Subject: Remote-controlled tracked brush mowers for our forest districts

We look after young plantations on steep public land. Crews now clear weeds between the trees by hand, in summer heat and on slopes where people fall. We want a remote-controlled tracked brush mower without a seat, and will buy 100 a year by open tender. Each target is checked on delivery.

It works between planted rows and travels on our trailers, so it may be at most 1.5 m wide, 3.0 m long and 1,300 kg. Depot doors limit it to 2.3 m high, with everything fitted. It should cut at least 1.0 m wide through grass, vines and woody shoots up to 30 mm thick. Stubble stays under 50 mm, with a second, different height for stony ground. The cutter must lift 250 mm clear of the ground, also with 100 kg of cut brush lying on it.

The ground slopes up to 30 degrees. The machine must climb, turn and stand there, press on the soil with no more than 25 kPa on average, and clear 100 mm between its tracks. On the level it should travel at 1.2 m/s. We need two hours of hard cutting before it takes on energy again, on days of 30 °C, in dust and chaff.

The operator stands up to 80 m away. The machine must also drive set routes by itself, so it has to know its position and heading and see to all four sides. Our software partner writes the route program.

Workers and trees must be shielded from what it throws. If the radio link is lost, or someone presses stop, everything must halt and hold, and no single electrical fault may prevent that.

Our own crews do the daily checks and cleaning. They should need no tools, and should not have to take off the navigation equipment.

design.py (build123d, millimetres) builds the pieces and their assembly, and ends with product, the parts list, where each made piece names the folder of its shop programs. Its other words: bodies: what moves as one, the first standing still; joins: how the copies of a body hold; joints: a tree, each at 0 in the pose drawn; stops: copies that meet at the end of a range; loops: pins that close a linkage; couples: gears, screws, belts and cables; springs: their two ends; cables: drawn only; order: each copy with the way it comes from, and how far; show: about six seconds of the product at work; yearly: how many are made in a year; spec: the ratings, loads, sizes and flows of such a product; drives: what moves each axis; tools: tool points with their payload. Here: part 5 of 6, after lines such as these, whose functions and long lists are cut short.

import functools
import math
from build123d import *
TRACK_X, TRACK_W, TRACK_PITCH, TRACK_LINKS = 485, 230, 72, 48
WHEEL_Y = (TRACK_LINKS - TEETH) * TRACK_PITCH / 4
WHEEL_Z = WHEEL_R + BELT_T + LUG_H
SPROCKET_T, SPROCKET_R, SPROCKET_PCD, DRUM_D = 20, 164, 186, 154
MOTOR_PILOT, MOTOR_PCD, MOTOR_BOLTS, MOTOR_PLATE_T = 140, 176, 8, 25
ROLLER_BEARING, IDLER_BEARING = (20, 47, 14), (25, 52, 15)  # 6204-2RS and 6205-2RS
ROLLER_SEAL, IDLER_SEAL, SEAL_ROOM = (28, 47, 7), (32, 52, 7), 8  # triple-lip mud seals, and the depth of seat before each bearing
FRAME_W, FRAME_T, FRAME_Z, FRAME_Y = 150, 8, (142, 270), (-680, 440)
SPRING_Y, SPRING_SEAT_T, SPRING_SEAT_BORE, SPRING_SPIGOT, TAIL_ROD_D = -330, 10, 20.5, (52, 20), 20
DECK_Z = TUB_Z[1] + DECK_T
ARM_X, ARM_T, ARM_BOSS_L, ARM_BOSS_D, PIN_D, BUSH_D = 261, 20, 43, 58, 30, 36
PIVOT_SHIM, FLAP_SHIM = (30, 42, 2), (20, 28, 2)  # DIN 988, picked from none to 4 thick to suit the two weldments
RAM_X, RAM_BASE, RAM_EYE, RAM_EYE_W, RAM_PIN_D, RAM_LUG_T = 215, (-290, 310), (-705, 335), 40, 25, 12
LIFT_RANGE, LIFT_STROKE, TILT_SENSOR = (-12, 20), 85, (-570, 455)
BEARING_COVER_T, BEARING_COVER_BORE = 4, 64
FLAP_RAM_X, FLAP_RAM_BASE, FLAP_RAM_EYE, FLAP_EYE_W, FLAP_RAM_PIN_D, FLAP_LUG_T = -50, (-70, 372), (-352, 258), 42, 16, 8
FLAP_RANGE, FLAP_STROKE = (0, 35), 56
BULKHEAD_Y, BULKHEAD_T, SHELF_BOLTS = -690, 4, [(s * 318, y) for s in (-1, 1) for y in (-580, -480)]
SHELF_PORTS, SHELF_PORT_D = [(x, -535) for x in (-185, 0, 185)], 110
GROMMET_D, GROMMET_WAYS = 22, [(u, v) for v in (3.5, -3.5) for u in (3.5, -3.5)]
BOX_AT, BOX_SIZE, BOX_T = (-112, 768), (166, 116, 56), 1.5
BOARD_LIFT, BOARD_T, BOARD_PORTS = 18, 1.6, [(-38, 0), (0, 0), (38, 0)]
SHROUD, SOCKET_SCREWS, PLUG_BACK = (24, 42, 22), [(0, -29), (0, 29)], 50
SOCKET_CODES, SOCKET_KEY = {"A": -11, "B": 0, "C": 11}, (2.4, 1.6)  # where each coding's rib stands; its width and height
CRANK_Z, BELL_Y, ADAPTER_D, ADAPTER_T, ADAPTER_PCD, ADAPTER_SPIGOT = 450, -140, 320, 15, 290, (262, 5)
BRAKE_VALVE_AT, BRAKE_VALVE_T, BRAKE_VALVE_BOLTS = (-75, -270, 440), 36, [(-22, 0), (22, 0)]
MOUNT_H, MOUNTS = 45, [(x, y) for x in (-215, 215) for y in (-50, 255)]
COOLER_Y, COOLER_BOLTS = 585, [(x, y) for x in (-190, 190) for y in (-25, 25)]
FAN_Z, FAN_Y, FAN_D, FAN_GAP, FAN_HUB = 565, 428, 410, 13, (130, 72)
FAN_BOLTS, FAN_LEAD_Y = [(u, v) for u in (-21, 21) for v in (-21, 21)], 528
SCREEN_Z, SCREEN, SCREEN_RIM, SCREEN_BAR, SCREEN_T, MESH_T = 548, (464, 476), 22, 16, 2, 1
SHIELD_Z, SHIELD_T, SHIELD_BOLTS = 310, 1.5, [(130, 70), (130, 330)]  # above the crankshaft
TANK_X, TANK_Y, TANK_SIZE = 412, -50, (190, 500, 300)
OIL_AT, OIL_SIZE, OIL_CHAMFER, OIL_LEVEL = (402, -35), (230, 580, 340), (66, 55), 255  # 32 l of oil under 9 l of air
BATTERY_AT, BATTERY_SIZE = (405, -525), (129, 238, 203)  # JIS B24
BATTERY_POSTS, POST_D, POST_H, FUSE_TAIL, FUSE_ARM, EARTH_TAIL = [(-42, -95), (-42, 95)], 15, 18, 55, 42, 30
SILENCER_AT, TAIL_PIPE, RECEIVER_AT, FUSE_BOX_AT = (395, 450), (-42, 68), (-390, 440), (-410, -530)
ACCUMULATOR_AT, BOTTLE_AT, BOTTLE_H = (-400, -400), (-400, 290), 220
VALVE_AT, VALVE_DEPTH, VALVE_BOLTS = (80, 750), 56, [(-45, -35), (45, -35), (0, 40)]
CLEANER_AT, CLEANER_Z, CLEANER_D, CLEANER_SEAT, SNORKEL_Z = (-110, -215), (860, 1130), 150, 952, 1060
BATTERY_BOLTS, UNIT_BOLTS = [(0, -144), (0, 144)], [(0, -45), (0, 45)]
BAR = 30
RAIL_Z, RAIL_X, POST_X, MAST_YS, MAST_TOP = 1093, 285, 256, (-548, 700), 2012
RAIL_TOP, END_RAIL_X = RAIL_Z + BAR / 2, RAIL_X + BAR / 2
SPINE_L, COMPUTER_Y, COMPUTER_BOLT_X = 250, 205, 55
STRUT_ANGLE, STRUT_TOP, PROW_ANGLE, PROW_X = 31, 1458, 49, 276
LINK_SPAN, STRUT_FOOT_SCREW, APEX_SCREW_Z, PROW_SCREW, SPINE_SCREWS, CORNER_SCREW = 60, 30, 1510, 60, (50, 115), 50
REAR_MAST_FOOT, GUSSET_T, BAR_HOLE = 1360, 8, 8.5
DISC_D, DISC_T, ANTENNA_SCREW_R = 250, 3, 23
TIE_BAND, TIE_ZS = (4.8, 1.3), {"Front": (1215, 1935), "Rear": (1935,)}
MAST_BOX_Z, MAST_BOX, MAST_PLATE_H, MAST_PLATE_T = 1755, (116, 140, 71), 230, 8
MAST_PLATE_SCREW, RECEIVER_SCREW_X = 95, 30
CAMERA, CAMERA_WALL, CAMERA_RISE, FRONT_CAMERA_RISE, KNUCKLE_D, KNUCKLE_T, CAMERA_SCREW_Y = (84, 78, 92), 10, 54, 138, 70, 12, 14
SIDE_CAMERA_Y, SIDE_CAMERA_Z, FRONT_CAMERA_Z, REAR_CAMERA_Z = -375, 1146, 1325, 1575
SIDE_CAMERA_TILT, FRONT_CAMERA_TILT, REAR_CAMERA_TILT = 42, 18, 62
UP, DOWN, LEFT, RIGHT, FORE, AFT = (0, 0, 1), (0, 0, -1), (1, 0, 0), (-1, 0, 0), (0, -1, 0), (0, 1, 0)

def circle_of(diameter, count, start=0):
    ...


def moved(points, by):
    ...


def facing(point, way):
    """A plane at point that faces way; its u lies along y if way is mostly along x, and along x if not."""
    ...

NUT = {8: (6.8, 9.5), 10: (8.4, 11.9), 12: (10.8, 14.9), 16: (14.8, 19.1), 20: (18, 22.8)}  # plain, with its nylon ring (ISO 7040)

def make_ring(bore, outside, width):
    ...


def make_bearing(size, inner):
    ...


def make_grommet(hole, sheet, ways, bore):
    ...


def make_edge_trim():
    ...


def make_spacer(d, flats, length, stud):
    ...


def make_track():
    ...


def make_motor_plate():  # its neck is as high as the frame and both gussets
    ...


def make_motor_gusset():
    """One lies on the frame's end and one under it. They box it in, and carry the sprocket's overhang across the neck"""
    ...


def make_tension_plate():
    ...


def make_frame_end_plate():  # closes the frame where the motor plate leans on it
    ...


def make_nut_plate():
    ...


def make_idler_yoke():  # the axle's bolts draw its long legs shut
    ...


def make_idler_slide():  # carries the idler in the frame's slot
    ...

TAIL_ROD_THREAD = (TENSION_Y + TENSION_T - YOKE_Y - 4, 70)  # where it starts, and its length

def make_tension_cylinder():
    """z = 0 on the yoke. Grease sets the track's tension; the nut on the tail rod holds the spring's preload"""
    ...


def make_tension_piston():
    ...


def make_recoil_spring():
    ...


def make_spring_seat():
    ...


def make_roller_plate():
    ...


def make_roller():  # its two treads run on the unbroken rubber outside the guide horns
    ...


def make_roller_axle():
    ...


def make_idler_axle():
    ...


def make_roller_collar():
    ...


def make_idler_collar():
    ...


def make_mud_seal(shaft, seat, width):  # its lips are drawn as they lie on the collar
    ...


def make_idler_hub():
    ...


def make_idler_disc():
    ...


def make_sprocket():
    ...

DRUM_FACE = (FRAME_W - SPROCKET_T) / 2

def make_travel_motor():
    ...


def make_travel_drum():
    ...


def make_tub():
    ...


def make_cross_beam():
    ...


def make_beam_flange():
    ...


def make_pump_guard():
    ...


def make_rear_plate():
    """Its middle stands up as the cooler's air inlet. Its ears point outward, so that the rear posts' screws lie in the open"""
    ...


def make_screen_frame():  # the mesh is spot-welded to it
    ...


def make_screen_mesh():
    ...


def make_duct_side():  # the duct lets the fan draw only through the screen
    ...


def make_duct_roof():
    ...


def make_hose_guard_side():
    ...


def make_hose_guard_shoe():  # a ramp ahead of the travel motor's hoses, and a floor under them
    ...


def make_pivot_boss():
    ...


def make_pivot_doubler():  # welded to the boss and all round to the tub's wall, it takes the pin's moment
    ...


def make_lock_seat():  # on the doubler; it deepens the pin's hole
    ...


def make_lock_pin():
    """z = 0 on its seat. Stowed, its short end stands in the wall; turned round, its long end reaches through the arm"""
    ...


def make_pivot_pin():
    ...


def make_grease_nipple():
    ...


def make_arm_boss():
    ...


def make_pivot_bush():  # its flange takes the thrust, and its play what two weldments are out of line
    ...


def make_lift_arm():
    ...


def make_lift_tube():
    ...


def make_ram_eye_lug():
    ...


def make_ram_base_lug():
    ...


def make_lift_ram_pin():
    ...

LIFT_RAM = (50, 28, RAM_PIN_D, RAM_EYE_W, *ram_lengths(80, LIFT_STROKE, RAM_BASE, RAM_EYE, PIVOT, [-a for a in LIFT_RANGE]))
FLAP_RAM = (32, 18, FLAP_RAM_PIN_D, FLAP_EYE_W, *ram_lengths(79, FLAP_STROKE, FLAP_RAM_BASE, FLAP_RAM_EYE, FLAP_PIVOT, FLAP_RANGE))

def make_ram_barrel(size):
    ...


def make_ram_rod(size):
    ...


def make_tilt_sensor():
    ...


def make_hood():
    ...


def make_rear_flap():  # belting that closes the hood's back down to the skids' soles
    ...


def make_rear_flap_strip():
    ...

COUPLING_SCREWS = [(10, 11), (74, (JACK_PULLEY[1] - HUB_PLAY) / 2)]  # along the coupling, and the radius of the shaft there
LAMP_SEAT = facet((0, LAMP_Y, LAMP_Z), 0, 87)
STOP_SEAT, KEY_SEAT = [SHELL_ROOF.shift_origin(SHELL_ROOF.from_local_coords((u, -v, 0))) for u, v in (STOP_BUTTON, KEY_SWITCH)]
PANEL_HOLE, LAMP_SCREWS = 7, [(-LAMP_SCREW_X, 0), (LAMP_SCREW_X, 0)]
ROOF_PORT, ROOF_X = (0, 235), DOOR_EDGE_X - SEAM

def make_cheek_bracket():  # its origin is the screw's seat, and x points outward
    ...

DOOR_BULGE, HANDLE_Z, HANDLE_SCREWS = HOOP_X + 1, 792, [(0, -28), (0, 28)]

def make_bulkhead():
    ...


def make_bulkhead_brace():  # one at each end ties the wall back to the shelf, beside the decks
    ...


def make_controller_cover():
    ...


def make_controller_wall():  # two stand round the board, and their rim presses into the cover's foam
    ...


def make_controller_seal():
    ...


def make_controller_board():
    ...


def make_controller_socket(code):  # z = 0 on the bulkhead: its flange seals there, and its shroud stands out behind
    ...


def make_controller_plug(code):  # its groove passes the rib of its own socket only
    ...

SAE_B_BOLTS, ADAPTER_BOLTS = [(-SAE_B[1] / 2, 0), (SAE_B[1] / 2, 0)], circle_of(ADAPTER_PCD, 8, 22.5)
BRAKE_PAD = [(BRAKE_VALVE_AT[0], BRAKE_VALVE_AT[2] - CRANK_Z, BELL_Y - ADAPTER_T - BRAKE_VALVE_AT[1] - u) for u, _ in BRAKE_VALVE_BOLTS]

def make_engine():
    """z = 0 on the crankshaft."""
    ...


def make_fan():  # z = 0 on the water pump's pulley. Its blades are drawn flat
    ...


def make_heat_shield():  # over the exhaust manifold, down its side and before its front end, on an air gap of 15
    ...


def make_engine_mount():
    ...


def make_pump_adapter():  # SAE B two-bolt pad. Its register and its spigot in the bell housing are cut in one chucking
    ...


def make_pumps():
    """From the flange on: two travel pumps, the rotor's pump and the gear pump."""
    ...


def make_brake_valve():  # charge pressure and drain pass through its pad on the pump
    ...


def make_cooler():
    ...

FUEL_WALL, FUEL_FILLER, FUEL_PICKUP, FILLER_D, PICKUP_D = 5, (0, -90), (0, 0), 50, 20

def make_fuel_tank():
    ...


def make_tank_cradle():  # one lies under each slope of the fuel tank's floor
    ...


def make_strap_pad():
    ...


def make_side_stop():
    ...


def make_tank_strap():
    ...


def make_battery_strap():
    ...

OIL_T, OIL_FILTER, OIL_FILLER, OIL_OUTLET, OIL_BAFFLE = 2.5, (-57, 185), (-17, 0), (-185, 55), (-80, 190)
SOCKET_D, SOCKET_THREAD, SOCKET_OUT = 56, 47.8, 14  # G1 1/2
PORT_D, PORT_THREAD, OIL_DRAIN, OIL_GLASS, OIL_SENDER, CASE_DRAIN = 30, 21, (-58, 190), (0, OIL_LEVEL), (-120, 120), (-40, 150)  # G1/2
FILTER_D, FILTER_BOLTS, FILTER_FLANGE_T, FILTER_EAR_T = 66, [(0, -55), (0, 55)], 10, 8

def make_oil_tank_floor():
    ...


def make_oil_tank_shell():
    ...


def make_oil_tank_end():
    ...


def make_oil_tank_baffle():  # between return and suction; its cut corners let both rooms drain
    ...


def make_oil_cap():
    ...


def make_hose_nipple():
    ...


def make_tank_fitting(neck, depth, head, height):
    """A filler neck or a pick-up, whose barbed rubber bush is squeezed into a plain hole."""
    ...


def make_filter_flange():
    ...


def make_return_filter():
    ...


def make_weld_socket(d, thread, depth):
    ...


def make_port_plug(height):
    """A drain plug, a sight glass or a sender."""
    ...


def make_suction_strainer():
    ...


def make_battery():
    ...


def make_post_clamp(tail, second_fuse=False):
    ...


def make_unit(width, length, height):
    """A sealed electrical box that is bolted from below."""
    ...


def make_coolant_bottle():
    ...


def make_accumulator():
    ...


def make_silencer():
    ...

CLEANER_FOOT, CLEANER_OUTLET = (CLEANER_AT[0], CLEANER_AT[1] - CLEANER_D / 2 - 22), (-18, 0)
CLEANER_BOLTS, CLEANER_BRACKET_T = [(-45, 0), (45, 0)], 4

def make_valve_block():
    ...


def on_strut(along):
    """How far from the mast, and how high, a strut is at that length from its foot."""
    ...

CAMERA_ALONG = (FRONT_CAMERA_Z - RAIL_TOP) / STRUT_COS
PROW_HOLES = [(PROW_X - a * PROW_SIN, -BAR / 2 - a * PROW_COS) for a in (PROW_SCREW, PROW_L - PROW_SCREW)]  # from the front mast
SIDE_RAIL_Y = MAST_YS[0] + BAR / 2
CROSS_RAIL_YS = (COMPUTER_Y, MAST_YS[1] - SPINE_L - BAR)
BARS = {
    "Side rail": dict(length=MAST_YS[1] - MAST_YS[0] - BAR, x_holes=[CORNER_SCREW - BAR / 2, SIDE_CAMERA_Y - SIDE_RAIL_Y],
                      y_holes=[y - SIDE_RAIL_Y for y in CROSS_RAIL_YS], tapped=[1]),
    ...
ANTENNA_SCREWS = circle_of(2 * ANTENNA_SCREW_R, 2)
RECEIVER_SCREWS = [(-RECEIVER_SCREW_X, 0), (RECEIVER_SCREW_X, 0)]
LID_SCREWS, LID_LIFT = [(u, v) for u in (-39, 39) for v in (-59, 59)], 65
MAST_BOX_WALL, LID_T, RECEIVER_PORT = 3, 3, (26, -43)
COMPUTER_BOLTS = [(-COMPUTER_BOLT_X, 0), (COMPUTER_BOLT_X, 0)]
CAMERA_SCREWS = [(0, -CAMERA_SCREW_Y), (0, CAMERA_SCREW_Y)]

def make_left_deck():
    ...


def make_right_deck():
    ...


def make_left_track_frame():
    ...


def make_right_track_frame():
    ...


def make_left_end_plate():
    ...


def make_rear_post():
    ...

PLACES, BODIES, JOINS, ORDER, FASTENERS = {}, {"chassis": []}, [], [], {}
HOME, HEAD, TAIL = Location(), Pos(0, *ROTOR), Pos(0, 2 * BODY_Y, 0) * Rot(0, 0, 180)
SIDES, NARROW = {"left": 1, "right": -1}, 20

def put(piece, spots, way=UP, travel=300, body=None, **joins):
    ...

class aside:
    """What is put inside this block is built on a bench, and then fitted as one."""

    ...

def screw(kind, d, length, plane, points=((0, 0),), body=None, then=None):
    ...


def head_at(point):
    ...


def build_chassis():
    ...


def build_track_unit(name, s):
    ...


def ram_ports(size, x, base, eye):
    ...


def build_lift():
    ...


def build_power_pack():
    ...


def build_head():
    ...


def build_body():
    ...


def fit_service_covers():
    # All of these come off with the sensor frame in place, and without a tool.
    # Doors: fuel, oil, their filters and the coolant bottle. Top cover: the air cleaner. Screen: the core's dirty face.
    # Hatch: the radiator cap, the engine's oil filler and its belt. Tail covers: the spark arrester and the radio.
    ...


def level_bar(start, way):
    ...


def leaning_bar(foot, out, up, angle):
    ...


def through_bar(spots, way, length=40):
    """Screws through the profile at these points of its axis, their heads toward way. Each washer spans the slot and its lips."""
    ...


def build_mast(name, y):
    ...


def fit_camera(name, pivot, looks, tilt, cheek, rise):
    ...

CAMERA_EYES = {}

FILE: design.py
def build_sensor_frame():
    (front, rear), under = MAST_YS, RAIL_Z - BAR / 2
    with aside("sensor frame", UP, 400):
        put("Rear rail", level_bar((-END_RAIL_X, rear, RAIL_Z), LEFT))
        put("Rear spine", level_bar((0, rear - BAR / 2, RAIL_Z), FORE), FORE, 50)
        put("Cross rail", level_bar((BAR / 2 - RAIL_X, CROSS_RAIL_YS[1], RAIL_Z), LEFT), FORE, 50)
        through_bar([(0, CROSS_RAIL_YS[1], RAIL_Z)], FORE, 50)
        for s in (1, -1):
            put("Side rail", level_bar((s * RAIL_X, SIDE_RAIL_Y, RAIL_Z), AFT), (s, 0, 0), 50)
        through_bar([(x, rear, RAIL_Z) for x in (-RAIL_X, 0, RAIL_X)], AFT, 50)
        put("Computer rail", level_bar((BAR / 2 - RAIL_X, COMPUTER_Y, RAIL_Z), LEFT), UP, 50)
        for s in (1, -1):
            through_bar([(s * RAIL_X, y, RAIL_Z) for y in CROSS_RAIL_YS], (s, 0, 0), 50)
            put("Corner plate", Pos(0, front, under - GUSSET_T / 2) * Rot(0, 90 - 90 * s, 0) * Pos(0, 0, -GUSSET_T / 2), DOWN, 50)
            through_bar([(s * RAIL_X, front + CORNER_SCREW, RAIL_Z)], UP)
            put("Camera post", Pos(s * RAIL_X, SIDE_CAMERA_Y, RAIL_TOP), UP, 50)
            through_bar([(s * RAIL_X, SIDE_CAMERA_Y, RAIL_Z)], DOWN, 45)
        put("Front rail", level_bar((-END_RAIL_X, front, RAIL_Z), LEFT), UP, 50)
        put("Keel plate", Pos(0, front, under - GUSSET_T), DOWN, 50)
        put("Front spine", level_bar((0, front - BAR / 2, RAIL_Z), FORE), UP, 50)
        through_bar([(0, front - y, RAIL_Z) for y in SPINE_SCREWS], UP)
        put("Front mast", Pos(0, front, RAIL_TOP), UP, 50)
        screw("Button screw", 8, 55, facing((0, front, under - GUSSET_T), DOWN))
        build_mast("Front", front)
        build_mast("Rear", rear)
        for s in (1, -1):
            put("Prow rail", leaning_bar((s * PROW_X, front - BAR / 2, RAIL_Z), (s, 0, 0), FORE, PROW_ANGLE), (0.7 * s, -0.7, 0), 50)
            through_bar([(s * x, front + y, RAIL_Z) for x, y in PROW_HOLES], UP)
        put("Computer", Pos(0, COMPUTER_Y, RAIL_TOP), UP, 50)
        through_bar([(x, COMPUTER_Y, RAIL_Z) for x in (-COMPUTER_BOLT_X, COMPUTER_BOLT_X)], DOWN, 45)
        back = facing((0, front - BAR / 2, MAST_BOX_Z), FORE)
        with aside("mast box", FORE, 150):
            put("Mast plate", back)
            box = put("Mast box", back.offset(MAST_PLATE_T), FORE, 50)
            floor = back.offset(MAST_PLATE_T + MAST_BOX_WALL)
            put("Cover grommet", floor.location * Pos(*RECEIVER_PORT), FORE, 100, snap=box)
            mouth = floor.offset(LID_LIFT)
            put("Lid spacer", [floor.location * Pos(*p) for p in LID_SCREWS], FORE, 100)
            put("GNSS receiver", floor, FORE, 100)
            screw("Cap screw", 4, 20, facing(back.origin, AFT), RECEIVER_SCREWS)
            put("Mast box lid", mouth, FORE, 50)
            screw("Button screw", 4, 10, mouth.offset(LID_T), LID_SCREWS)
        through_bar([(0, front, MAST_BOX_Z + z) for z in (-MAST_PLATE_SCREW, MAST_PLATE_SCREW)], AFT)
        CAMERA_EYES["front"] = fit_camera("front", (0, front - on_strut(CAMERA_ALONG)[0], FRONT_CAMERA_Z), FORE, FRONT_CAMERA_TILT,
                                          "Front camera cheek", FRONT_CAMERA_RISE)
        CAMERA_EYES["rear"] = fit_camera("rear", (0, rear, REAR_CAMERA_Z), AFT, REAR_CAMERA_TILT, "Camera cheek", CAMERA_RISE)
        for name, s in SIDES.items():
            CAMERA_EYES[name] = fit_camera(name, (s * RAIL_X, SIDE_CAMERA_Y, SIDE_CAMERA_Z), (s, 0, 0), SIDE_CAMERA_TILT, "Camera cheek",
                                           CAMERA_RISE)
    for y, length in zip(MAST_YS, (55, 50)):
        through_bar([(s * POST_X, y, RAIL_Z) for s in (1, -1)], UP, length)


build_chassis()
for side_name, side_sign in SIDES.items():
    build_track_unit(side_name, side_sign)
build_lift()
build_power_pack()
build_head()
build_body()
build_sensor_frame()
fit_service_covers()


def copies(piece, shape):
    return [spot * shape for spot in PLACES[piece]]


# ---------------------------------------------------------------- Materials and bought parts

BLACK, RED, YELLOW, PALE = "#1d1d1f paint", "#d22630 paint", "#e8b923 paint", "#c9c6bf paint"
S235, S355, C45, SHEET = "mild steel S235", "structural steel S355", "steel C45", "steel DC01"

MADE = [
    (S235, BLACK, "Left track frame, Right track frame, Pump guard, Rear plate, Controller wall, Filter flange, "
                  "Hoop, Hoop foot, Cover tab, Post bracket, Cleaner bracket, Bulkhead, Bulkhead brace, Tank strap, Battery strap, Side stop, "
                  "Oil tank floor, Oil tank shell, Oil tank end, Oil tank baffle, Tank cradle, Pump adapter, Roof arm, Cheek bracket, "
                  "Duct side, Duct roof, Hose guard side, Hose guard shoe, Rear flap strip"),
    (S355, BLACK, "Tub, Left deck, Right deck, Frame end plate, Nut plate, Idler yoke, Pivot doubler, Cross tube, Motor bell, Jackshaft housing, "
                  "Cross beam, Beam flange, Pivot boss, Lock seat, Ram base lug, Tension plate, Motor plate, Motor gusset, Idler hub, Idler disc, "
                  "Lift tube, Ram eye lug, Lift arm, Arm boss, Rotor tube, Rotor skirt, Left rotor stub, Right rotor stub, Hammer lug"),
    (S355, YELLOW, "Roller plate"),
    (S235, RED, "Skid runner, Rear case band, Front case band, Case lid, Case post, Lip tube, Rod hanger, Mast plate, "
                "Cover stiffener, Cover lug, Hood rib, Tower rim"),
    (S355, RED, "Hood, Flap tube, Left end plate, Right end plate, Hitch lug, Bearing stand, Jack block, Flap ram stand, Skid plate, Bearing guard, "
                "Flap sheet, Flap lug, Flap cheek, Rotor housing, Bearing cover, Slot filler, Vine stripper"),
    (SHEET, RED, "Motor cover, Left cover side, Right cover side, Door"),
    (SHEET, PALE, "Controller cover"),
    (C45, BLACK, "Roller"),
    ("wear steel 450 HB", BLACK, "Sprocket"),
    (C45, "zinc steel", "Roller axle, Idler axle, Roller collar, Idler collar, Lift ram pin, Flap ram pin, "
                        "Flap bush, Curtain rod, Hammer bush, Rotor pulley, Jackshaft pulley, Rotor sleeve, Jackshaft sleeve, "
                        "Spring seat, Idler slide"),
    ("stainless steel 304", "stainless steel", "Screen frame, Heat shield"),
    ("spring steel", BLACK, "Recoil spring"),
    ("rubber NR", "black rubber", "Rear flap"),
    ("alloy steel 42CrMo4", "zinc steel", "Pivot pin, Lock pin, Jackshaft"),
    ("alloy steel 42CrMo4", BLACK, "Hammer"),
    ("phosphor bronze", "bronze", "Pivot bush"),
    ("ASA", "#d22630 plastic", "Nose cover, Left tail cover, Right tail cover, Tail hatch, Top cover, Roof panel"),
    ("ASA", "#eee8dc plastic", "Mast box"),
    ("aluminium 6063-T6", "#eee8dc paint", "Camera housing"),
    ("acrylic", "#23262e plastic", "Mast box lid"),
    ("HDPE", "black plastic", "Fuel tank"),
    ("aluminium 6063-T6", "aluminium", ", ".join(BARS)),
    (S235, "zinc steel", "Link plate, Apex plate, Corner plate, Keel plate, Lamp plate"),
    ("aluminium 5052-H32", "aluminium", "Ground plane"),
    ("aluminium 5052-H32", RED, "Camera cheek, Front camera cheek, Camera bridge"),
    ("rubber EPDM", "black rubber", "Strap pad"),
    ("foam", "black rubber", "Controller seal"),  # closed-cell EPDM
    ("FR4", "green plastic", "Controller board"),
]


def threads(d, points, z, depth, male=False, pitch=None):
    """Threads along z that start at height z and run depth further."""
    pitch = pitch or {3: 0.5, 4: 0.7, 5: 0.8, 6: 1, 8: 1.25, 10: 1.5, 12: 1.75, 16: 2, 20: 2.5}[d]
    return [{"male": male, "d": d, "pitch": pitch, "from": [*p, z], "to": [*p, z + depth]} for p in points]


def bought(name, finish, material, grams, tapped=None):
    return {"bought": name, "finish": finish, "material": material, "grams": grams, **({"threads": tapped} if tapped else {})}


TRAVEL_MOTOR = "hydraulic travel motor 12 cc with 25:1 planetary reducer, spring brake and speed pickup"
ROTOR_MOTOR = "hydraulic piston motor 23 cc, SAE A, with cross-port relief valves and speed pickup"
LIFT_CYLINDER = f"hydraulic cylinder 50/28 x {LIFT_STROKE}"
FLAP_CYLINDER = f"hydraulic cylinder 32/18 x {FLAP_STROKE} with load-holding valve"
TRACK_ADJUSTER = "grease track adjuster 30 x 52 with spring flange, M20 tail rod and bleed valve"
BEARINGS = [
    ("Roller", "ball bearing 6204-2RS C3 20 x 47 x 14", (35, 70)),
    ("Idler", "ball bearing 6205-2RS C3 25 x 52 x 15", (45, 85)),
    ("Rotor", "sealed spherical roller bearing BS2-2209-2RS 45 x 85 x 28", (250, 450)),
    ("Jackshaft", "ball bearing 6007-2RS C3 35 x 62 x 14", (50, 110)),
]
GREY, ORIGIN = "#55595e paint", [(0, 0)]
CODE_COLOURS = list(zip(SOCKET_CODES, ("black plastic", "#8a8e93 plastic", "#2a55a5 plastic")))
BOUGHT = {
    "Track": bought("rubber track 230 x 72 x 48 with steel cores", "#35322f rubber", "rubber NR", 46000),
    "Travel motor": bought(TRAVEL_MOTOR, BLACK, "cast iron", 13000,
                           threads(12, [(u, -v) for u, v in circle_of(MOTOR_PCD, MOTOR_BOLTS, 22.5)], 0, 24)),
    "Travel drum": bought(TRAVEL_MOTOR, BLACK, "cast iron", 9000, threads(12, circle_of(SPROCKET_PCD, MOTOR_BOLTS), DRUM_FACE, -18)),
    **{f"{use} bearing {ring} ring": bought(name, "steel", "bearing steel 100Cr6", mass)
       for use, name, grams in BEARINGS for ring, mass in zip(("inner", "outer"), grams)},
    **{f"{use} seal": bought("triple-lip mud seal {} x {} x {}, steel-cased".format(*size), "black rubber", "rubber NBR", grams)
       for use, size, grams in (("Roller", ROLLER_SEAL, 18), ("Idler", IDLER_SEAL, 21))},
    "Tension cylinder": bought(TRACK_ADJUSTER, BLACK, C45, 3300, threads(TAIL_ROD_D, ORIGIN, *TAIL_ROD_THREAD, True)),
    "Tension piston": bought(TRACK_ADJUSTER, "chrome", C45, 450, threads(12, ORIGIN, 0, 20)),
    **{f"Lock nut M{d}": bought(f"nylon-insert nut ISO 7040 M{d}, class 10", "zinc steel", "bolt steel 23MnB4", grams,
                                threads(d, ORIGIN, 0, NUT[d][1])) for d, grams in zip(NUT, (6, 12, 18, 38, 70))},
    "Thumb screw": bought("knurled thumb screw DIN 464 M6 x 8", "zinc steel", S235, 27, threads(6, ORIGIN, 0, -8, True)),
    "Pivot shim": bought("shim washer DIN 988 {} x {} x {}".format(*PIVOT_SHIM), "steel", SHEET, 11),
    "Flap shim": bought("shim washer DIN 988 {} x {} x {}".format(*FLAP_SHIM), "steel", SHEET, 5),
    "Locating ring": bought("locating ring 76 x 85 x 4", "steel", S235, 36),
    "Circlip": {**bought("circlip DIN 472 62 x 2", "blackened steel", "spring steel", 14), "flexible": True},
    "Lift cylinder": bought(LIFT_CYLINDER, BLACK, S355, 2800),
    "Lift cylinder rod": bought(LIFT_CYLINDER, "chrome", C45, 2100),
    "Flap cylinder": bought(FLAP_CYLINDER, BLACK, S355, 1100),
    "Flap cylinder rod": bought(FLAP_CYLINDER, "chrome", C45, 700),
    "Tilt sensor": bought("sealed CAN inclination sensor 12 V 0.4 W", "black plastic", "PBT-GF30", 40),
    "Engine": bought("three-cylinder diesel engine 1.6 l 27.5 kW with CAN governor, coolant and oil pressure senders, glow plugs, "
                     "feed pump, fuel filter and water separator, 12 V starter, 60 A alternator and flywheel coupling", GREY,
                     "cast iron", 150000,
                     [{"male": False, "d": 10, "pitch": 1.5, "from": [u, BELL_Y, v], "to": [u, BELL_Y + 24, v]}
                      for u, v in ADAPTER_BOLTS]
                     + [{"male": False, "d": 8, "pitch": 1.25, "from": [u, FAN_Y, v], "to": [u, FAN_Y - 20, v]}
                        for u, v in moved(FAN_BOLTS, (0, FAN_Z - CRANK_Z))] + threads(8, SHIELD_BOLTS, SHIELD_Z, -18)),
    "Engine mount": bought("rubber-metal engine mount 70 x 45 M10", "black rubber", "rubber NR", 380,
                           threads(10, ORIGIN, 0, 17) + threads(10, ORIGIN, MOUNT_H, -17)),
    "Pumps": bought("pump stack SAE B: two 10 cc travel pumps with 12 V solenoids, variable 18 cc rotor pump with torque limiter, "
                    "4 cc gear pump", BLACK, "cast iron", 38000,
                    [{"male": False, "d": 8, "pitch": 1.25, "from": [x, y, z], "to": [x + 18, y, z]} for x, y, z in BRAKE_PAD]),
    "Brake valve": bought("3/2 solenoid valve 12 V 18 W, which vents the brakes when it is off", "zinc steel", S235, 850),
    "Accumulator": bought("diaphragm accumulator 0.75 l, 210 bar, precharged to 15 bar, on its foot block", BLACK, S355, 3200,
                          threads(8, UNIT_BOLTS, 0, 16)),
    "Coolant bottle": bought("coolant reserve bottle 1.5 l with cap", "#eee8dc plastic", "PP", 1000, threads(8, UNIT_BOLTS, 0, 16)),
    "Cooler": bought("radiator and oil cooler 32 kW, with plenum and fan shroud", BLACK, "aluminium 3003-H14", 14500,
                     threads(10, COOLER_BOLTS, 0, 18)),
    "Fan": bought("engine suction fan 410, nine blades, 1 m3/s at 350 Pa and 3000 rpm, pitch reversed by a 12 V 18 W actuator in its hub",
                  "black plastic", "PA6-GF30", 3500),
    "Screen mesh": bought("woven stainless wire mesh, 2 mm aperture and 0.5 mm wire, cut to {} x {}".format(*SCREEN), "stainless steel",
                          "stainless steel 304", 280),
    "Tank cap": bought("push-in filler neck 50 with vented cap and roll-over valve", "black plastic", "rubber NBR", 90),
    "Oil cap": bought("screw-in filler breather G1 1/2, 10 micron, with splash baffle and seal", "black plastic", "PA6-GF30", 90,
                      threads(SOCKET_THREAD, ORIGIN, 0, -20, True, 2.309)),
    "Fuel pick-up": bought("fuel pick-up with level sender and rubber bush 20", "black plastic", "rubber NBR", 50),
    "Port socket": bought("weld-in socket G1/2", BLACK, S235, 48, threads(PORT_THREAD, ORIGIN, SOCKET_OUT, -17, False, 1.814)),
    **{piece: bought(name, "brass", "brass C360", 80, threads(PORT_THREAD, ORIGIN, 0, -12, True, 1.814))
       for piece, name in (("Drain plug", "drain plug G1/2 with its seal"), ("Sight glass", "oil sight glass G1/2 with its seal"),
                           ("Oil temperature sensor", "NTC temperature sensor G1/2 with its seal, 5 V"),
                           ("Case drain nipple", "hose nipple G1/2 with its seal"))},
    "Return filter": bought("tank-top return filter 10 micron, 90 l/min, with its O-ring", GREY, "aluminium A380", 1100),
    "Weld socket": bought("weld-in socket G1 1/2", BLACK, S235, 125, threads(SOCKET_THREAD, ORIGIN, SOCKET_OUT, -24, False, 2.309)),
    "Suction strainer": bought("suction strainer G1 1/2 with its seal", "zinc steel", S235, 450,
                               threads(SOCKET_THREAD, ORIGIN, 0, -20, True, 2.309)),
    "Weld nut M8": bought("weld nut DIN 929 M8", RED, S235, 6, threads(8, ORIGIN, -1.15, 7.65)),
    "Grease nipple": bought("grease nipple DIN 71412 A M12", "zinc steel", S235, 14, threads(12, ORIGIN, 0, -7, True)),
    "Battery": bought("sealed starter battery 12 V 50 Ah, JIS 80B24", "black plastic", "PP", 12500),
    "Main fuse": bought("battery post clamp with two fuses, 200 A and 80 A, and insulating cover", "red plastic", "PA6-GF30", 190),
    "Earth clamp": bought("battery post clamp for a 25 mm2 lead", "brass", "brass C360", 120),
    "Silencer": bought("exhaust silencer with spark arrester, insulating jacket and tail pipe", "stainless steel", "stainless steel 304",
                       3500, threads(8, UNIT_BOLTS, 0, 16)),
    "Radio receiver": bought("2.4 GHz radio control receiver with two-channel safety stop, 12 V 3 W, IP65", "#e0a020 plastic", "PA6-GF30", 600,
                             threads(8, UNIT_BOLTS, 0, 16)),
    "Fuse box": bought("sealed fuse box 12 V 250 A with minus bus, main contactor, and relays for starter and glow plugs",
                       "black plastic", "PA6-GF30", 1100, threads(8, UNIT_BOLTS, 0, 16)),
    **{f"Controller socket {code}": bought(f"sealed 23-way board connector, coding {code}, with panel gasket and M3 inserts, 8 A a pin, IP67",
                                           colour, "PBT-GF30", 30, threads(3, SOCKET_SCREWS, 0, 8)) for code, colour in CODE_COLOURS},
    **{f"Controller plug {code}": bought(f"sealed 23-way harness plug, coding {code}, with latch, 8 A a pin, IP67", colour, "PA6", 30)
       for code, colour in CODE_COLOURS},
    "Cover grommet": bought("split sealing grommet 22 x 3 for four leads of 3 to 5, with blanking plugs", "black rubber", "rubber EPDM", 4),
    "Hose grommet": bought("rubber grommet 110 x 104", "black rubber", "rubber EPDM", 14),
    "Edge trim": bought("rubber edge trim for 6 mm plate, 620 long", "black rubber", "rubber EPDM", 20),
    "Board spacer": bought("hexagon spacer M3 x 18, male and female", "brass", "brass C360", 4,
                           threads(3, ORIGIN, BOARD_LIFT, -10) + threads(3, ORIGIN, 0, -6, True)),
    "Valve block": bought("solenoid valve block 12 V 18 W a coil: lift with load-holding valves, float, flap and rotor, "
                          "with relief valves and throttles", BLACK, "cast iron", 6500, threads(8, VALVE_BOLTS, 0, -16)),
    "Air cleaner": bought("upright dry air cleaner 6 inch, with clip-on lid and snorkel", "black plastic", "PP", 1700,
                          threads(8, moved(CLEANER_BOLTS, CLEANER_FOOT), CLEANER_SEAT, 16)),
    "Housing plug": bought(f"sealing cap {BEARING_COVER_BORE}", "black rubber", "rubber NBR", 12),
    "Tube plug": bought("ribbed tube plug 40 x 3", "#d22630 plastic", "TPE", 8),
    "Key 8x7": bought("parallel key DIN 6885 A 8 x 7 x 28", "steel", C45, 11),
    "Key 12x8": bought("parallel key DIN 6885 A 12 x 8 x 28", "steel", C45, 19),
    "Coupling": bought("jaw coupling size 28, bores 22 and 30 with keyways", "blackened steel", C45, 1200,
                       [{"male": False, "d": 6, "pitch": 1, "from": [0, 25, z], "to": [0, r, z]} for z, r in COUPLING_SCREWS]),
    "Rotor motor": bought(ROTOR_MOTOR, BLACK, "cast iron", 10000),
    "Rotor motor shaft": bought(ROTOR_MOTOR, "steel", "alloy steel 42CrMo4", 330),
    "Belt": bought("banded V-belt 3/SPA 1180", "black rubber", "rubber CR", 450),
    "Chain": bought("welded link chain 6 x 28, 8 links", "#4b463f paint", S235, 170),
    "Lamp": bought("LED bar lamp 12 V 18 W", "#d8cfbd plastic", "aluminium A380", 350, threads(6, LAMP_SCREWS, 0, 12)),
    "Stop button": bought("emergency stop switch 22 mm, two break contacts, 12 V 6 A", "red plastic", "PA6", 60,
                          threads(22, ORIGIN, 0, -45, True, 1.5)),
    "Key switch": bought("sealed key switch 22 mm, 12 V 6 A", "black plastic", "PA6", 70, threads(22, ORIGIN, 0, -45, True, 1.5)),
    "Stop button nut": bought("ring nut M22 x 1.5", "black plastic", "PA6", 4, threads(22, ORIGIN, 0, 6, False, 1.5)),
    "Door handle": bought("bridge handle 56 M5", "black plastic", "PA6-GF30", 20, threads(5, HANDLE_SCREWS, 0, 11)),
    "Nose grip": bought("pull knob 24 x 50 M6", "black plastic", "PA6-GF30", 18, threads(6, ORIGIN, 0, 10)),
    "Antenna": bought("multi-band GNSS antenna 5 V 0.1 W", "black plastic", "ASA", 140, threads(4, ANTENNA_SCREWS, 0, 9)),
    "Computer": bought("sealed navigation computer with LTE router and inertial unit, 12 V 40 W, IP67", "#ecebe6 paint", "aluminium A380",
                       2400, threads(8, COMPUTER_BOLTS, 0, 18)),
    "GNSS receiver": bought("dual-antenna RTK GNSS receiver 12 V 3 W, IP67", BLACK, "aluminium 6063-T6", 220,
                            threads(4, RECEIVER_SCREWS, 0, 12)),
    "Cable tie": {**bought("cable tie 4.8 x 200, UV-stable", "black plastic", "PA6", 1), "flexible": True},
    "Lid spacer": bought("hexagon spacer M4 x 65, male and female", "brass", "brass C360", 20,
                         threads(4, ORIGIN, LID_LIFT, -10) + threads(4, ORIGIN, 0, -8, True)),
    "Camera": bought("sealed camera 12 V 2 W", "#4a1f22 paint", "aluminium A380", 260, threads(5, CAMERA_SCREWS, 0, 11)),
}


# ---------------------------------------------------------------- Hoses and cables
# Oil
#   tank > strainer > pumps. The travel pumps each drive one motor in a closed loop, 30 l/min.
#   charge pressure > brake valve > both brakes. They are lifted only while its coil is on, and close whenever the machine halts.
#   rotor pump, 54 l/min > valve block > rotor motor. Gear pump, 12 l/min > valve block > cylinders. Valve block > cooler > filter > tank.
#   It mows in float: the lift cylinders' rod sides are open to the tank, and their piston sides to the accumulator, at about 22 bar.
#     That carries two thirds of the head, and the skids follow the ground from 80 below the tracks upward.
#   The three motors drain into the pumps' case, and that through a 16 bore hose into a port of its own, under the oil on the baffle's
#     return side. No filter or cooler lies in its way, so the cases stay under 0.5 bar.
# Cooling
#   The engine turns the fan, which takes 1 kW: outside air > chaff screen > duct > core > plenum > fan > engine bay > out at the front.
#   1 m3/s takes up the 30 kW of coolant and oil with a rise of 26 K, so the coolant stays near 80 C on a 30 C day.
#   Every ten minutes the controller reverses the blades' pitch for a few seconds, which blows the screen clean.
# Power
#   The engine gives 88 N m at 3000 rpm. A drive gives its rated torque or its top speed, not both at once: the rotor pump's limiter
#   takes 64 N m at most (20 kW: 54 l/min to 200 bar, 47 at 230, 34 at 320). Of the other 7.5 kW, 4 are left for the tracks, and the
#   controller takes back the travel pumps' stroke as the engine's speed sags. With the rotor off the tracks have their full 20 kW.
# Rails
#   12 V battery, 50 Ah: battery plus > 200 A fuse on its post > main contactor in the fuse box > starter, 25 mm2, 250 A while cranking.
#     The key switch on the tail works the contactor.
#   12 V charging, 60 A: alternator > 10 mm2 > an 80 A fuse of its own on the plus post, so it never loses the battery.
#   Returns: battery minus > engine block, 25 mm2, for starter, glow plugs and alternator; battery minus > the fuse box's minus bus,
#     16 mm2, 45 A. Every other lead carries its own return to that bus.
#   12 V engine: fuse box > governor, 4 A, glow plugs, 30 A by a relay, and starter solenoid, by a relay.
#   12 V navigation, 5 A: fuse box (7.5 A fuse) > computer > GNSS receiver and four cameras; the receiver gives the antennas 5 V.
#   12 V control, 12 A at most: fuse box (15 A fuse) > controller J1, 2.5 mm2, with a suppressor. U1 makes 5 V, 0.1 A, for the logic alone.
#   12 V sensors, 0.1 A: controller (0.2 A resettable fuse F2) > speed pickups and tilt sensor.
#   12 V safe rails, travel (5 A) and tool (4.5 A): each runs through contacts of both force-guided relays, K1 and K2, in series.
# Stop circuit, two channels on J1
#   One contact of the stop button and one of the radio break K1's plus; their second contacts break K2's minus. A short between the
#   channels blows F1. A watchdog and the microcontroller can drop both relays too. They hold themselves, and pull in again only on a
#   reset from the handset, through the break contacts of both: a welded one bars it. Both channels and both rails are read back.
#   When either opens, every solenoid drops: the pumps centre, the brakes close, the valves hold the cylinders, and the fuel is cut.
# Loads and inputs. Every load is switched on its plus side, by a protected driver that reports faults.
#   left and right travel pump, forward and back, 1.2 A a coil: U4, J2, pump lead
#   brake valve, 1.5 A: U5, J2, brake lead. Fuel solenoid, 1 A: U5, J2, engine lead. Starter and glow relays: U5, J1, fuse box lead
#   lift up and down, flap up and down: U6; rotor forward and back, float: U7; 1.5 A a coil, J3, valve lead
#   the fan's pitch actuator, 1.5 A: U8, J1, fuse box lead and on by the fan lead. Lamp, 1.5 A: U8, J3, lamp lead
#   speed pickups of both travel motors (J2) and of the rotor motor (J3), fuel level (J2) and oil temperature (J3): one lead each.
#     Each has 10 k in series, a filter and a Zener clamp, and bears a short to 12 V.
#   radio receiver and computer (J1), the lift's tilt sensor (J3) and the governor (J2): CAN, one lead each. The governor takes the
#     engine's set speed and reports speed, coolant temperature and oil pressure; the controller stops the engine on either.
#     At each socket a 24 V TVS array (D30, D31, D32) clamps both CAN lines to ground, ahead of the transceiver.
# J1, J2 and J3 are coded A, B and C: no plug enters another's socket.
# The hoses' fittings, the leads' plugs and the clips that hold both every 200 mm are left out
CABLES = []


def cable(d, *corners, finish="black rubber"):
    """A run from corner to corner, bent at about 3.5 diameters where the run has room. A name among the corners is the body that
    those after it move with; the first bend after it is a wide one, which flexes."""
    body, spots, bodies = "chassis", [], []
    for corner in corners:
        if isinstance(corner, str):
            body = corner
        else:
            spots.append(Vector(corner))
            bodies.append(body)
    ways = [(b - a).normalized() for a, b in zip(spots, spots[1:])]
    through = [(bodies[0], spots[0], ways[0])]
    for k in range(1, len(ways)):
        back, on = (spots[k] - through[-1][1]).length - 1, (spots[k + 1] - spots[k]).length * (0.95 if k == len(ways) - 1 else 0.7)
        if bodies[k] == bodies[k - 1]:
            back = on = min(3.5 * d * math.tan(math.radians(ways[k - 1].get_angle(ways[k])) / 2) + d / 2, back, on)
        else:
            back *= 0.7
        through += [(bodies[k - 1], spots[k] - ways[k - 1] * back, ways[k - 1]), (bodies[k], spots[k] + ways[k] * on, ways[k])]
    through.append((bodies[-1], spots[-1], ways[-1]))
    CABLES.append({"d": d, "finish": finish, "through": [[b, [round(v, 1) for v in p], [round(v, 3) for v in w]] for b, p, w in through]})


VALVE_Y = BULKHEAD_Y + BULKHEAD_T + VALVE_DEPTH / 2
VALVE_BACK = VALVE_Y + VALVE_DEPTH / 2
PICKUP_HEAD = (FUEL_PICKUP[0] - TANK_X, FUEL_PICKUP[1] + TANK_Y, DECK_Z + TANK_SIZE[2] + 16)


def lay_travel_hoses():
    # Diameter, where it leaves the pump, where it turns down beside the tub, and its port on the motor
    lines = [(18, (89, 450), 495, (-68, 22)), (18, (89, 410), 455, (-68, -22)), (10, (75, 480), 522, (-90, 35)),
             (8, (None, 430), 480, (-90, -35))]
    pad, valve_y, valve_z = BRAKE_VALVE_AT
    from_brake_valve = {1: [(pad - 18, valve_y, valve_z - 30), (pad - 18, valve_y, 355), (140, valve_y, 355), (190, -215, 385)],
                        -1: [(pad - BRAKE_VALVE_T, valve_y, 430), (-160, valve_y, 430)]}
    for s, y in ((1, -269), (-1, -384)):
        for d, (pump, z), turn, (inset, port) in lines:
            x, height = s * (TRACK_X - FRAME_W / 2 + inset), WHEEL_Z + port
            start = [(s * pump, y, z), (s * 190, y, z)] if pump else from_brake_valve[s]
            cable(d, *start, (s * 262, -150, z), (s * 262, 300, z), (x, turn, z - 20), (x, turn, height),
                  (x, WHEEL_Y - (59 if d > 10 else 53), height))


def lay_head_hoses():
    """They drop near the lift's pivot and run out between its arms, under its tube, so that lifting only bends them."""
    cable(24, (35, VALVE_BACK, 712), (35, -543, 712), (-156, -543, 712), "head", (-134, -543, 345), (-130, -880, 340), (-104, -880, 631),
          (-104, -1045, 631))
    cable(24, (65, VALVE_BACK, 745), (65, -512, 745), (-174, -512, 745), "head", (-163, -505, 325), (-158, -910, 325), (-104, -910, 579),
          (-104, -1045, 579))
    cable(10, (75, -384, 420), (170, -384, 420), "head", (166, -520, 335), (164, -880, 345), (164, -880, 540), (-10, -990, 585),
          (-10, -1065, 585))  # case drain
    for k, port in enumerate(ram_ports(FLAP_RAM, FLAP_RAM_X, head_at(FLAP_RAM_BASE), head_at(FLAP_RAM_EYE))):
        x, z, lane = FLAP_RAM_X + 16 * k, 715 + 20 * k, 150 + 12 * k
        cable(8, (145, VALVE_Y, z), (200, VALVE_Y, z), (lane, -560, z), "head", (lane - 12, -560, 345), (lane - 12, -865, 345),
              (lane - 20, -865, 600), (x, -1000, 674), (x, -1130, 674), (x, -1200, 700),
              "flap ram barrel", port.from_local_coords((16 * k, 8, -42)), port.from_local_coords((0, 0, -22)),
              port.from_local_coords((0, 0, -8)))
    for name, s in SIDES.items():
        for k, port in enumerate(ram_ports(LIFT_RAM, s * RAM_X, RAM_BASE, RAM_EYE)):
            x, z = VALVE_AT[0] + s * (40 - 20 * k), 655 - 18 * k
            lane, y = s * (RAM_X - 2 - 14 * k), -520 - 35 * k
            cable(10, (x, VALVE_Y, 695), (x, VALVE_Y, z), (lane, VALVE_Y, z), (lane, y, z), f"{name} ram barrel",
                  port.from_local_coords((s * (20 - 30 * k), 0, 145 - 65 * k)), port.from_local_coords((0, 0, 8)))
    x, y = ACCUMULATOR_AT
    cable(12, (x + 60, y, 597), (-215, y, 597), (-140, -400, 720), (50, -465, 785), (50, VALVE_BACK, 785))


def lay_engine_hoses():
    """Oil and fuel keep to the engine's inlet side, and cross over ahead of it: none runs along the exhaust."""
    wall, tank = OIL_AT[0] - OIL_SIZE[0] / 2 - SOCKET_OUT, COOLER_Y - 45
    (outlet, low), (drain, high) = moved([OIL_OUTLET, CASE_DRAIN], (OIL_AT[1], DECK_Z))
    (filter_x, filter_y), filter_z = moved([OIL_FILTER], OIL_AT)[0], DECK_Z + OIL_SIZE[2] + FILTER_FLANGE_T + 32
    cable(44, (wall - 12, outlet, low), (105, outlet, low), (125, -400, 475), (125, -452, 475))  # suction
    cable(24, (16, -502, 508), (16, -502, 620), (100, -478, 785), (100, VALVE_BACK, 785))  # rotor pump
    cable(12, (15, -570, 495), (15, -570, 610), (95, -575, 712), (95, VALVE_BACK, 712))  # gear pump
    cable(26, (128, VALVE_BACK, 750), (128, -520, 750), (60, -260, 811), (-110, -70, 811), (-110, tank, 811))  # return
    cable(26, (-150, tank, 811), (-150, 150, 811), (-150, -95, 885), (filter_x - 15, -95, filter_z),
          (filter_x, filter_y - 42, filter_z))  # cooler to filter
    cable(22, (0, -195, 510), (0, -195, high), (110, drain, high), (wall - 25, drain, high))  # case drain
    cable(30, (0, 408, 811), (0, tank, 811))  # coolant
    cable(30, (-100, 428, 295), (-100, tank, 295))
    x, y = moved([CLEANER_OUTLET], CLEANER_AT)[0]
    cable(40, (x, y, CLEANER_Z[0] - 20), (x, y, 725), (x, -50, 725))  # intake
    cable(54, (185, 385, 718), (310, 385, 718), finish="stainless steel")  # exhaust bellows 38, in a braided insulating sleeve
    cable(8, (-22, COOLER_Y, 844), (-300, COOLER_Y, 844), (BOTTLE_AT[0] + 35, BOTTLE_AT[1], 844),
          (BOTTLE_AT[0] + 35, BOTTLE_AT[1], DECK_Z + BOTTLE_H))  # overflow
    x, y, z = PICKUP_HEAD
    cable(8, (x, y, z + 6), (x, y, z + 42), (-200, 50, 885), (-200, 50, 660))  # fuel, to the filter
    cable(8, (-210, 85, 648), (-210, 120, 648), (-240, 200, 600), (-185, 200, 600))  # and on to the injection pump
    cable(6, (-185, 170, 615), (-222, 170, 615), (-222, 170, 860), (-325, y, z), (x + 15, y, z))  # its return


def lay_harness():
    fuse_x, fuse_y = FUSE_BOX_AT[0] + 60, FUSE_BOX_AT[1]
    (minus_x, minus_y), (plus_x, plus_y) = moved(BATTERY_POSTS, BATTERY_AT)
    cable(10, (plus_x - FUSE_TAIL, plus_y, 792), (265, plus_y, 792), (215, plus_y, 850), (-400, -490, 850), (-400, -490, 665),
          finish="red rubber")
    cable(10, (minus_x, minus_y + EARTH_TAIL, 792), (minus_x, minus_y + EARTH_TAIL + 45, 792), (250, -500, 900), (100, -260, 775),
          (50, -175, 660), (60, -100, 650), (60, -100, 598))
    cable(8, (minus_x - 15, minus_y, 792), (290, minus_y, 792), (215, -520, 868), (-400, -520, 868), (-400, -520, 665))  # minus bus
    arm = plus_x - FUSE_TAIL + 18
    cable(7, (arm, plus_y + FUSE_ARM, 792), (arm, -352, 792), (240, -352, 770), (240, -310, 575), (240, 180, 575), (200, 230, 590),
          (200, 270, 590), finish="red rubber")  # alternator, from its own fuse
    cable(7, (fuse_x, fuse_y + 5, 630), (-305, fuse_y + 5, 630), (-305, fuse_y + 40, 700), (-250, -330, 730), (-205, 250, 730), (-160, 260, 690),
          (-160, 260, 645))  # governor and glow plugs
    key = (TAIL * KEY_SEAT.location * Pos(0, 0, -45)).position
    cable(5, (-370, -470, 665), (-370, -470, 800), (-298, -400, 900), (-298, 380, 900), (key.X, key.Y, 890), key)
    cable(10, (fuse_x, fuse_y + 55, 640), (-200, fuse_y + 55, 640), (190, -105, 720), (190, -105, 535), (190, -58, 535),
          finish="red rubber")
    cable(4, (fuse_x, fuse_y + 55, 654), (-200, fuse_y + 55, 654), (172, -92, 740), (172, -92, 548), (172, -58, 548))  # starter solenoid
    cable(5, (fuse_x, fuse_y + 35, 615), (-285, fuse_y + 35, 615), (-270, 400, 615), (-270, FAN_LEAD_Y, FAN_Z),
          (0, FAN_LEAD_Y, FAN_Z), (0, FAN_Y + FAN_HUB[1], FAN_Z))  # the fan's pitch actuator
    through_roof = lambda u: [(u, ROOF_PORT[1] + 3.5, 930), (u, ROOF_PORT[1] + 3.5, RAIL_TOP)]
    cable(5, (fuse_x, fuse_y + 20, 650), (-270, fuse_y + 20, 650), (-270, -380, 930), (-270, ROOF_PORT[1] + 3.5, 930), *through_roof(-3.5))
    stop, lamp = (TAIL * STOP_SEAT.location * Pos(0, 0, -45)).position, LAMP_SEAT.origin
    to_motor = lambda s: [(s * 240, -330, 545), (s * 275, -130, 500), (s * 275, 335, 500), (s * 320, 450, 495), (s * 322, 560, 470),
                          (s * 325, 620, 400), (s * 325, 620, WHEEL_Z + 66)]
    sender, (level_x, level_y, level_z) = (OIL_AT[1] + OIL_SENDER[0], DECK_Z + OIL_SENDER[1]), PICKUP_HEAD
    plugs = [
        {"computer": [(-260, -420, 945), (-250, 150, 945), (3.5, 160, 930), *through_roof(3.5)],
         "stop button": [(-285, -420, 915), (-285, 380, 915), (stop.X, stop.Y - 40, 905), (stop.X, stop.Y, 890), stop],
         "radio": [(-295, -540, 720), (-295, 420, 700), (-290, 440, 610), (RECEIVER_AT[0] + 60, 440, 610)],
         "fuse box": [(-260, -560, 640), (fuse_x, -560, 640)]},
        {"fuel level": [(-230, -430, 825), (-280, -300, 860), (-305, 20, level_z + 10), (level_x, 20, level_z),
                        (level_x, level_y + 15, level_z)],
         "engine": [(-200, -420, 800), (-230, -200, 690), (-230, 130, 690), (-160, 140, 690), (-160, 140, 645)],
         "pumps": [(-60, -420, 800), (-20, -384, 620), (-20, -384, 545)],
         "brake valve": [(-94, -400, 770), (-94, BRAKE_VALVE_AT[1], 620), (-94, BRAKE_VALVE_AT[1], BRAKE_VALVE_AT[2] + 75)],
         "left pickup": [(-8, -580, 690), (-8, -580, 555), (-4, -540, 545), (170, -440, 555), *to_motor(1)],
         "right pickup": [(-25, -572, 670), (-25, -572, 545), (-110, -440, 545), *to_motor(-1)]},
        {"valves": [(-30, -610, 790), (-30, VALVE_Y, 790), (15, VALVE_Y, 790)],
         "lamp": [(0, lamp.Y + 1, 860), lamp],
         "oil temperature": [(-20, -440, 751), (205, -330, 730), (205, *sender), (OIL_AT[0] - OIL_SIZE[0] / 2 - SOCKET_OUT - 30, *sender)],
         "tilt sensor": [(0, -590, 680), (230, -590, 680), (230, -535, 660), (230, -535, 565), "head", (238, -460, 470), (236, -540, 440),
                         (228, *TILT_SENSOR), (ARM_X - 14, *TILT_SENSOR)],
         "rotor pickup": [(-20, -610, 672), (139, -610, 672), (143, -540, 650), "head", (127, -545, 345), (127, -865, 345),
                          (100, -865, 570), (-40, -990, 615), (-40, -1065, 615)]},
    ]
    ways = [(u, v) for v in (14, 0, -14) for u in (6, -6)]
    for port, leads in zip(moved(BOARD_PORTS, BOX_AT), plugs):
        for (x, z), (name, run) in zip(moved(ways, port), leads.items()):
            cable(8 if name in ("fuse box", "valves") else 5, (x, BULKHEAD_Y + PLUG_BACK, z), (x, BULKHEAD_Y + PLUG_BACK + 32, z), *run)


def lay_sensor_leads():
    (front, rear), level = MAST_YS, RAIL_TOP + 8
    side = lambda name, way: [CAMERA_EYES[name].from_local_coords((way * u, 0, 0)) for u in (CAMERA[0] / 2 - 5, CAMERA[0] / 2 + 22)]
    to_computer = lambda x, y: [(x, y, level), (math.copysign(130, x), y, level + 20), (math.copysign(88, x), y, level + 20)]
    for name, s in SIDES.items():
        cable(4, *side(name, s), (s * 290, SIDE_CAMERA_Y + 75, 1235), (s * 264, SIDE_CAMERA_Y + 150, level), *to_computer(s * 264, 165))
    through_tie = lambda y, z, way: [(0, y + BAR / 2 + 3, z - way * 25), (0, y + BAR / 2 + 3, z + way * 25)]
    to_antenna = lambda y, z: [*through_tie(y, z, 1), (0, y + ANTENNA_SCREW_R, MAST_TOP - 25), (0, y + ANTENNA_SCREW_R, MAST_TOP + DISC_T)]
    cable(4, *side("front", 1), (62, front + 10, 1530), (30, front + 32, 1480), (12, front + 30, 1400),
          *through_tie(front, TIE_ZS["Front"][0], -1), (30, front + 30, level + 30), (200, front + 45, level), (252, front + 90, level),
          *to_computer(252, 150))
    cable(4, *side("rear", 1), (-55, rear - 30, 1500), (-28, rear - 60, 1420), (-28, rear - 250, level + 30),
          (-28, COMPUTER_Y + 90, level + 30))
    y = front - BAR / 2 - MAST_PLATE_T - 24
    ways = moved(GROMMET_WAYS, (RECEIVER_PORT[0], MAST_BOX_Z + RECEIVER_PORT[1]))
    out_of_box = [[(x, y - 8 * (k > 1), MAST_BOX_Z - 22), (x, y - 8 * (k > 1), z), (x, front + 34, z)] for k, (x, z) in enumerate(ways)]
    cable(3, *out_of_box[0], (24, front + 30, 1860), *to_antenna(front, TIE_ZS["Front"][1]))
    cable(4, *out_of_box[3], (18, front + 34, 1600), (-24, front + 32, 1480), (-24, front + 32, level + 40), (-200, front + 45, level),
          (-252, front + 90, level), *to_computer(-252, 150))
    cable(3, *out_of_box[2], (22, front + 40, 1480), (22, front + 40, level + 30), (200, front + 60, level - 5),
          (258, front + 100, level - 5), (258, CROSS_RAIL_YS[1] - 20, level - 5),
          (28, rear - 255, level + 15), (28, rear - 60, 1420), (40, rear - 45, 1620), (24, rear + 26, 1800), *to_antenna(rear, TIE_ZS["Rear"][0]))


lay_travel_hoses()
lay_head_hoses()

lay_engine_hoses()
lay_harness()
lay_sensor_leads()

if __name__ == "__main__":
    assembly = Compound(children=[
        *copies("Tub", make_tub()),  # Tub
        *copies("Cross beam", make_cross_beam()),  # Cross beam
        *copies("Beam flange", make_beam_flange()),  # Beam flange
        *copies("Pivot boss", make_pivot_boss()),  # Pivot boss
        *copies("Pivot doubler", make_pivot_doubler()),  # Pivot doubler
        *copies("Lock seat", make_lock_seat()),  # Lock seat
        *copies("Ram base lug", make_ram_base_lug()),  # Ram base lug
        *copies("Pump guard", make_pump_guard()),  # Pump guard
        *copies("Rear plate", make_rear_plate()),  # Rear plate
        *copies("Duct side", make_duct_side()),  # Duct side
        *copies("Duct roof", make_duct_roof()),  # Duct roof
        *copies("Hose guard side", make_hose_guard_side()),  # Hose guard side
        *copies("Hose guard shoe", make_hose_guard_shoe()),  # Hose guard shoe
        *copies("Left deck", make_left_deck()),  # Left deck
        *copies("Side stop", make_side_stop()),  # Side stop
        *copies("Cheek bracket", make_cheek_bracket()),  # Cheek bracket
        *copies("Right deck", make_right_deck()),  # Right deck
        *copies("Rear post", make_rear_post()),  # Rear post
        *copies("Left track frame", make_left_track_frame()),  # Left track frame
        *copies("Tension plate", make_tension_plate()),  # Tension plate
        *copies("Frame end plate", make_frame_end_plate()),  # Frame end plate
        *copies("Nut plate", make_nut_plate()),  # Nut plate
        *copies("Motor plate", make_motor_plate()),  # Motor plate
        *copies("Motor gusset", make_motor_gusset()),  # Motor gusset
        *copies("Travel motor", make_travel_motor()),  # Travel motor
        *copies("Travel drum", make_travel_drum()),  # Travel drum
        *copies("Sprocket", make_sprocket()),  # Sprocket
        *copies("Idler yoke", make_idler_yoke()),  # Idler yoke
        *copies("Idler slide", make_idler_slide()),  # Idler slide
        *copies("Tension cylinder", make_tension_cylinder()),  # Tension cylinder
        *copies("Tension piston", make_tension_piston()),  # Tension piston
        *copies("Recoil spring", make_recoil_spring()),  # Recoil spring
        *copies("Spring seat", make_spring_seat()),  # Spring seat
        *copies("Idler hub", make_idler_hub()),  # Idler hub
        *copies("Idler disc", make_idler_disc()),  # Idler disc
        *copies("Idler axle", make_idler_axle()),  # Idler axle
        *copies("Idler bearing inner ring", make_bearing(IDLER_BEARING, inner=True)),  # Idler bearing inner ring
        *copies("Idler bearing outer ring", make_bearing(IDLER_BEARING, inner=False)),  # Idler bearing outer ring
        *copies("Idler collar", make_idler_collar()),  # Idler collar
        *copies("Idler seal", make_mud_seal(*IDLER_SEAL)),  # Idler seal
        *copies("Roller plate", make_roller_plate()),  # Roller plate
        *copies("Roller", make_roller()),  # Roller
        *copies("Roller axle", make_roller_axle()),  # Roller axle
        *copies("Roller bearing inner ring", make_bearing(ROLLER_BEARING, inner=True)),  # Roller bearing inner ring
        *copies("Roller bearing outer ring", make_bearing(ROLLER_BEARING, inner=False)),  # Roller bearing outer ring
        *copies("Roller collar", make_roller_collar()),  # Roller collar
        *copies("Roller seal", make_mud_seal(*ROLLER_SEAL)),  # Roller seal
        *copies("Track", make_track()),  # Track
        *copies("Right track frame", make_right_track_frame()),  # Right track frame
        *copies("Lift tube", make_lift_tube()),  # Lift tube
        *copies("Ram eye lug", make_ram_eye_lug()),  # Ram eye lug
        *copies("Lift arm", make_lift_arm()),  # Lift arm
        *copies("Arm boss", make_arm_boss()),  # Arm boss
        *copies("Pivot bush", make_pivot_bush()),  # Pivot bush
        *copies("Pivot shim", make_ring(*PIVOT_SHIM)),  # Pivot shim
        *copies("Tilt sensor", make_tilt_sensor()),  # Tilt sensor
        *copies("Pivot pin", make_pivot_pin()),  # Pivot pin
        *copies("Grease nipple", make_grease_nipple()),  # Grease nipple
        *copies("Lock pin", make_lock_pin()),  # Lock pin
        *copies("Lift cylinder", make_ram_barrel(LIFT_RAM)),  # Lift cylinder
        *copies("Lift cylinder rod", make_ram_rod(LIFT_RAM)),  # Lift cylinder rod
        *copies("Lift ram pin", make_lift_ram_pin()),  # Lift ram pin
        *copies("Edge trim", make_edge_trim()),  # Edge trim
        *copies("Engine mount", make_engine_mount()),  # Engine mount
        *copies("Engine", make_engine()),  # Engine
        *copies("Pump adapter", make_pump_adapter()),  # Pump adapter
        *copies("Pumps", make_pumps()),  # Pumps
        *copies("Brake valve", make_brake_valve()),  # Brake valve
        *copies("Cooler", make_cooler()),  # Cooler
        *copies("Fan", make_fan()),  # Fan
        *copies("Heat shield", make_heat_shield()),  # Heat shield
        *copies("Screen frame", make_screen_frame()),  # Screen frame
        *copies("Screen mesh", make_screen_mesh()),  # Screen mesh
        *copies("Coolant bottle", make_coolant_bottle()),  # Coolant bottle
        *copies("Accumulator", make_accumulator()),  # Accumulator
        *copies("Fuel tank", make_fuel_tank()),  # Fuel tank
        *copies("Tank cap", make_tank_fitting(FILLER_D, 25, 70, 32)),  # Tank cap
        *copies("Fuel pick-up", make_tank_fitting(PICKUP_D, TANK_SIZE[2] - FUEL_WALL - 10, 30, 22)),  # Fuel pick-up
        *copies("Tank strap", make_tank_strap()),  # Tank strap
        *copies("Tank cradle", make_tank_cradle()),  # Tank cradle
        *copies("Strap pad", make_strap_pad()),  # Strap pad
        *copies("Oil tank floor", make_oil_tank_floor()),  # Oil tank floor
        *copies("Oil tank shell", make_oil_tank_shell()),  # Oil tank shell
        *copies("Oil tank baffle", make_oil_tank_baffle()),  # Oil tank baffle
        *copies("Oil cap", make_oil_cap()),  # Oil cap
        *copies("Port socket", make_weld_socket(PORT_D, PORT_THREAD, OIL_T)),  # Port socket
        *copies("Drain plug", make_port_plug(9)),  # Drain plug
        *copies("Sight glass", make_port_plug(10)),  # Sight glass
        *copies("Oil temperature sensor", make_port_plug(30)),  # Oil temperature sensor
        *copies("Case drain nipple", make_hose_nipple()),  # Case drain nipple
        *copies("Oil tank end", make_oil_tank_end()),  # Oil tank end
        *copies("Weld socket", make_weld_socket(SOCKET_D, SOCKET_THREAD, 10)),  # Weld socket
        *copies("Filter flange", make_filter_flange()),  # Filter flange
        *copies("Return filter", make_return_filter()),  # Return filter
        *copies("Suction strainer", make_suction_strainer()),  # Suction strainer
        *copies("Battery", make_battery()),  # Battery
        *copies("Battery strap", make_battery_strap()),  # Battery strap
        *copies("Main fuse", make_post_clamp(FUSE_TAIL, second_fuse=True)),  # Main fuse
        *copies("Earth clamp", make_post_clamp(EARTH_TAIL)),  # Earth clamp
        *copies("Silencer", make_silencer()),  # Silencer
        *copies("Radio receiver", make_unit(120, 150, 70)),  # Radio receiver
        *copies("Fuse box", make_unit(120, 150, 90)),  # Fuse box
        *copies("Bulkhead", make_bulkhead()),  # Bulkhead
        *copies("Bulkhead brace", make_bulkhead_brace()),  # Bulkhead brace
        *copies("Controller wall", make_controller_wall()),  # Controller wall
        *copies("Hose grommet", make_grommet(SHELF_PORT_D, BULKHEAD_T, ORIGIN, SHELF_PORT_D - 6)),  # Hose grommet
        *copies("Board spacer", make_spacer(3, 5.5, BOARD_LIFT, 6)),  # Board spacer
        *copies("Controller board", make_controller_board()),  # Controller board
        *copies("Controller socket A", make_controller_socket("A")),  # Controller socket A
        *copies("Controller socket B", make_controller_socket("B")),  # Controller socket B
        *copies("Controller socket C", make_controller_socket("C")),  # Controller socket C
        *copies("Controller plug A", make_controller_plug("A")),  # Controller plug A
        *copies("Controller plug B", make_controller_plug("B")),  # Controller plug B
        *copies("Controller plug C", make_controller_plug("C")),  # Controller plug C
        *copies("Controller cover", make_controller_cover()),  # Controller cover
        *copies("Controller seal", make_controller_seal()),  # Controller seal
        *copies("Valve block", make_valve_block()),  # Valve block
        *copies("Hood", make_hood()),  # Hood
        *copies("Rear flap", make_rear_flap()),  # Rear flap
        *copies("Rear flap strip", make_rear_flap_strip()),  # Rear flap strip
        *copies("Left end plate", make_left_end_plate()),  # Left end plate
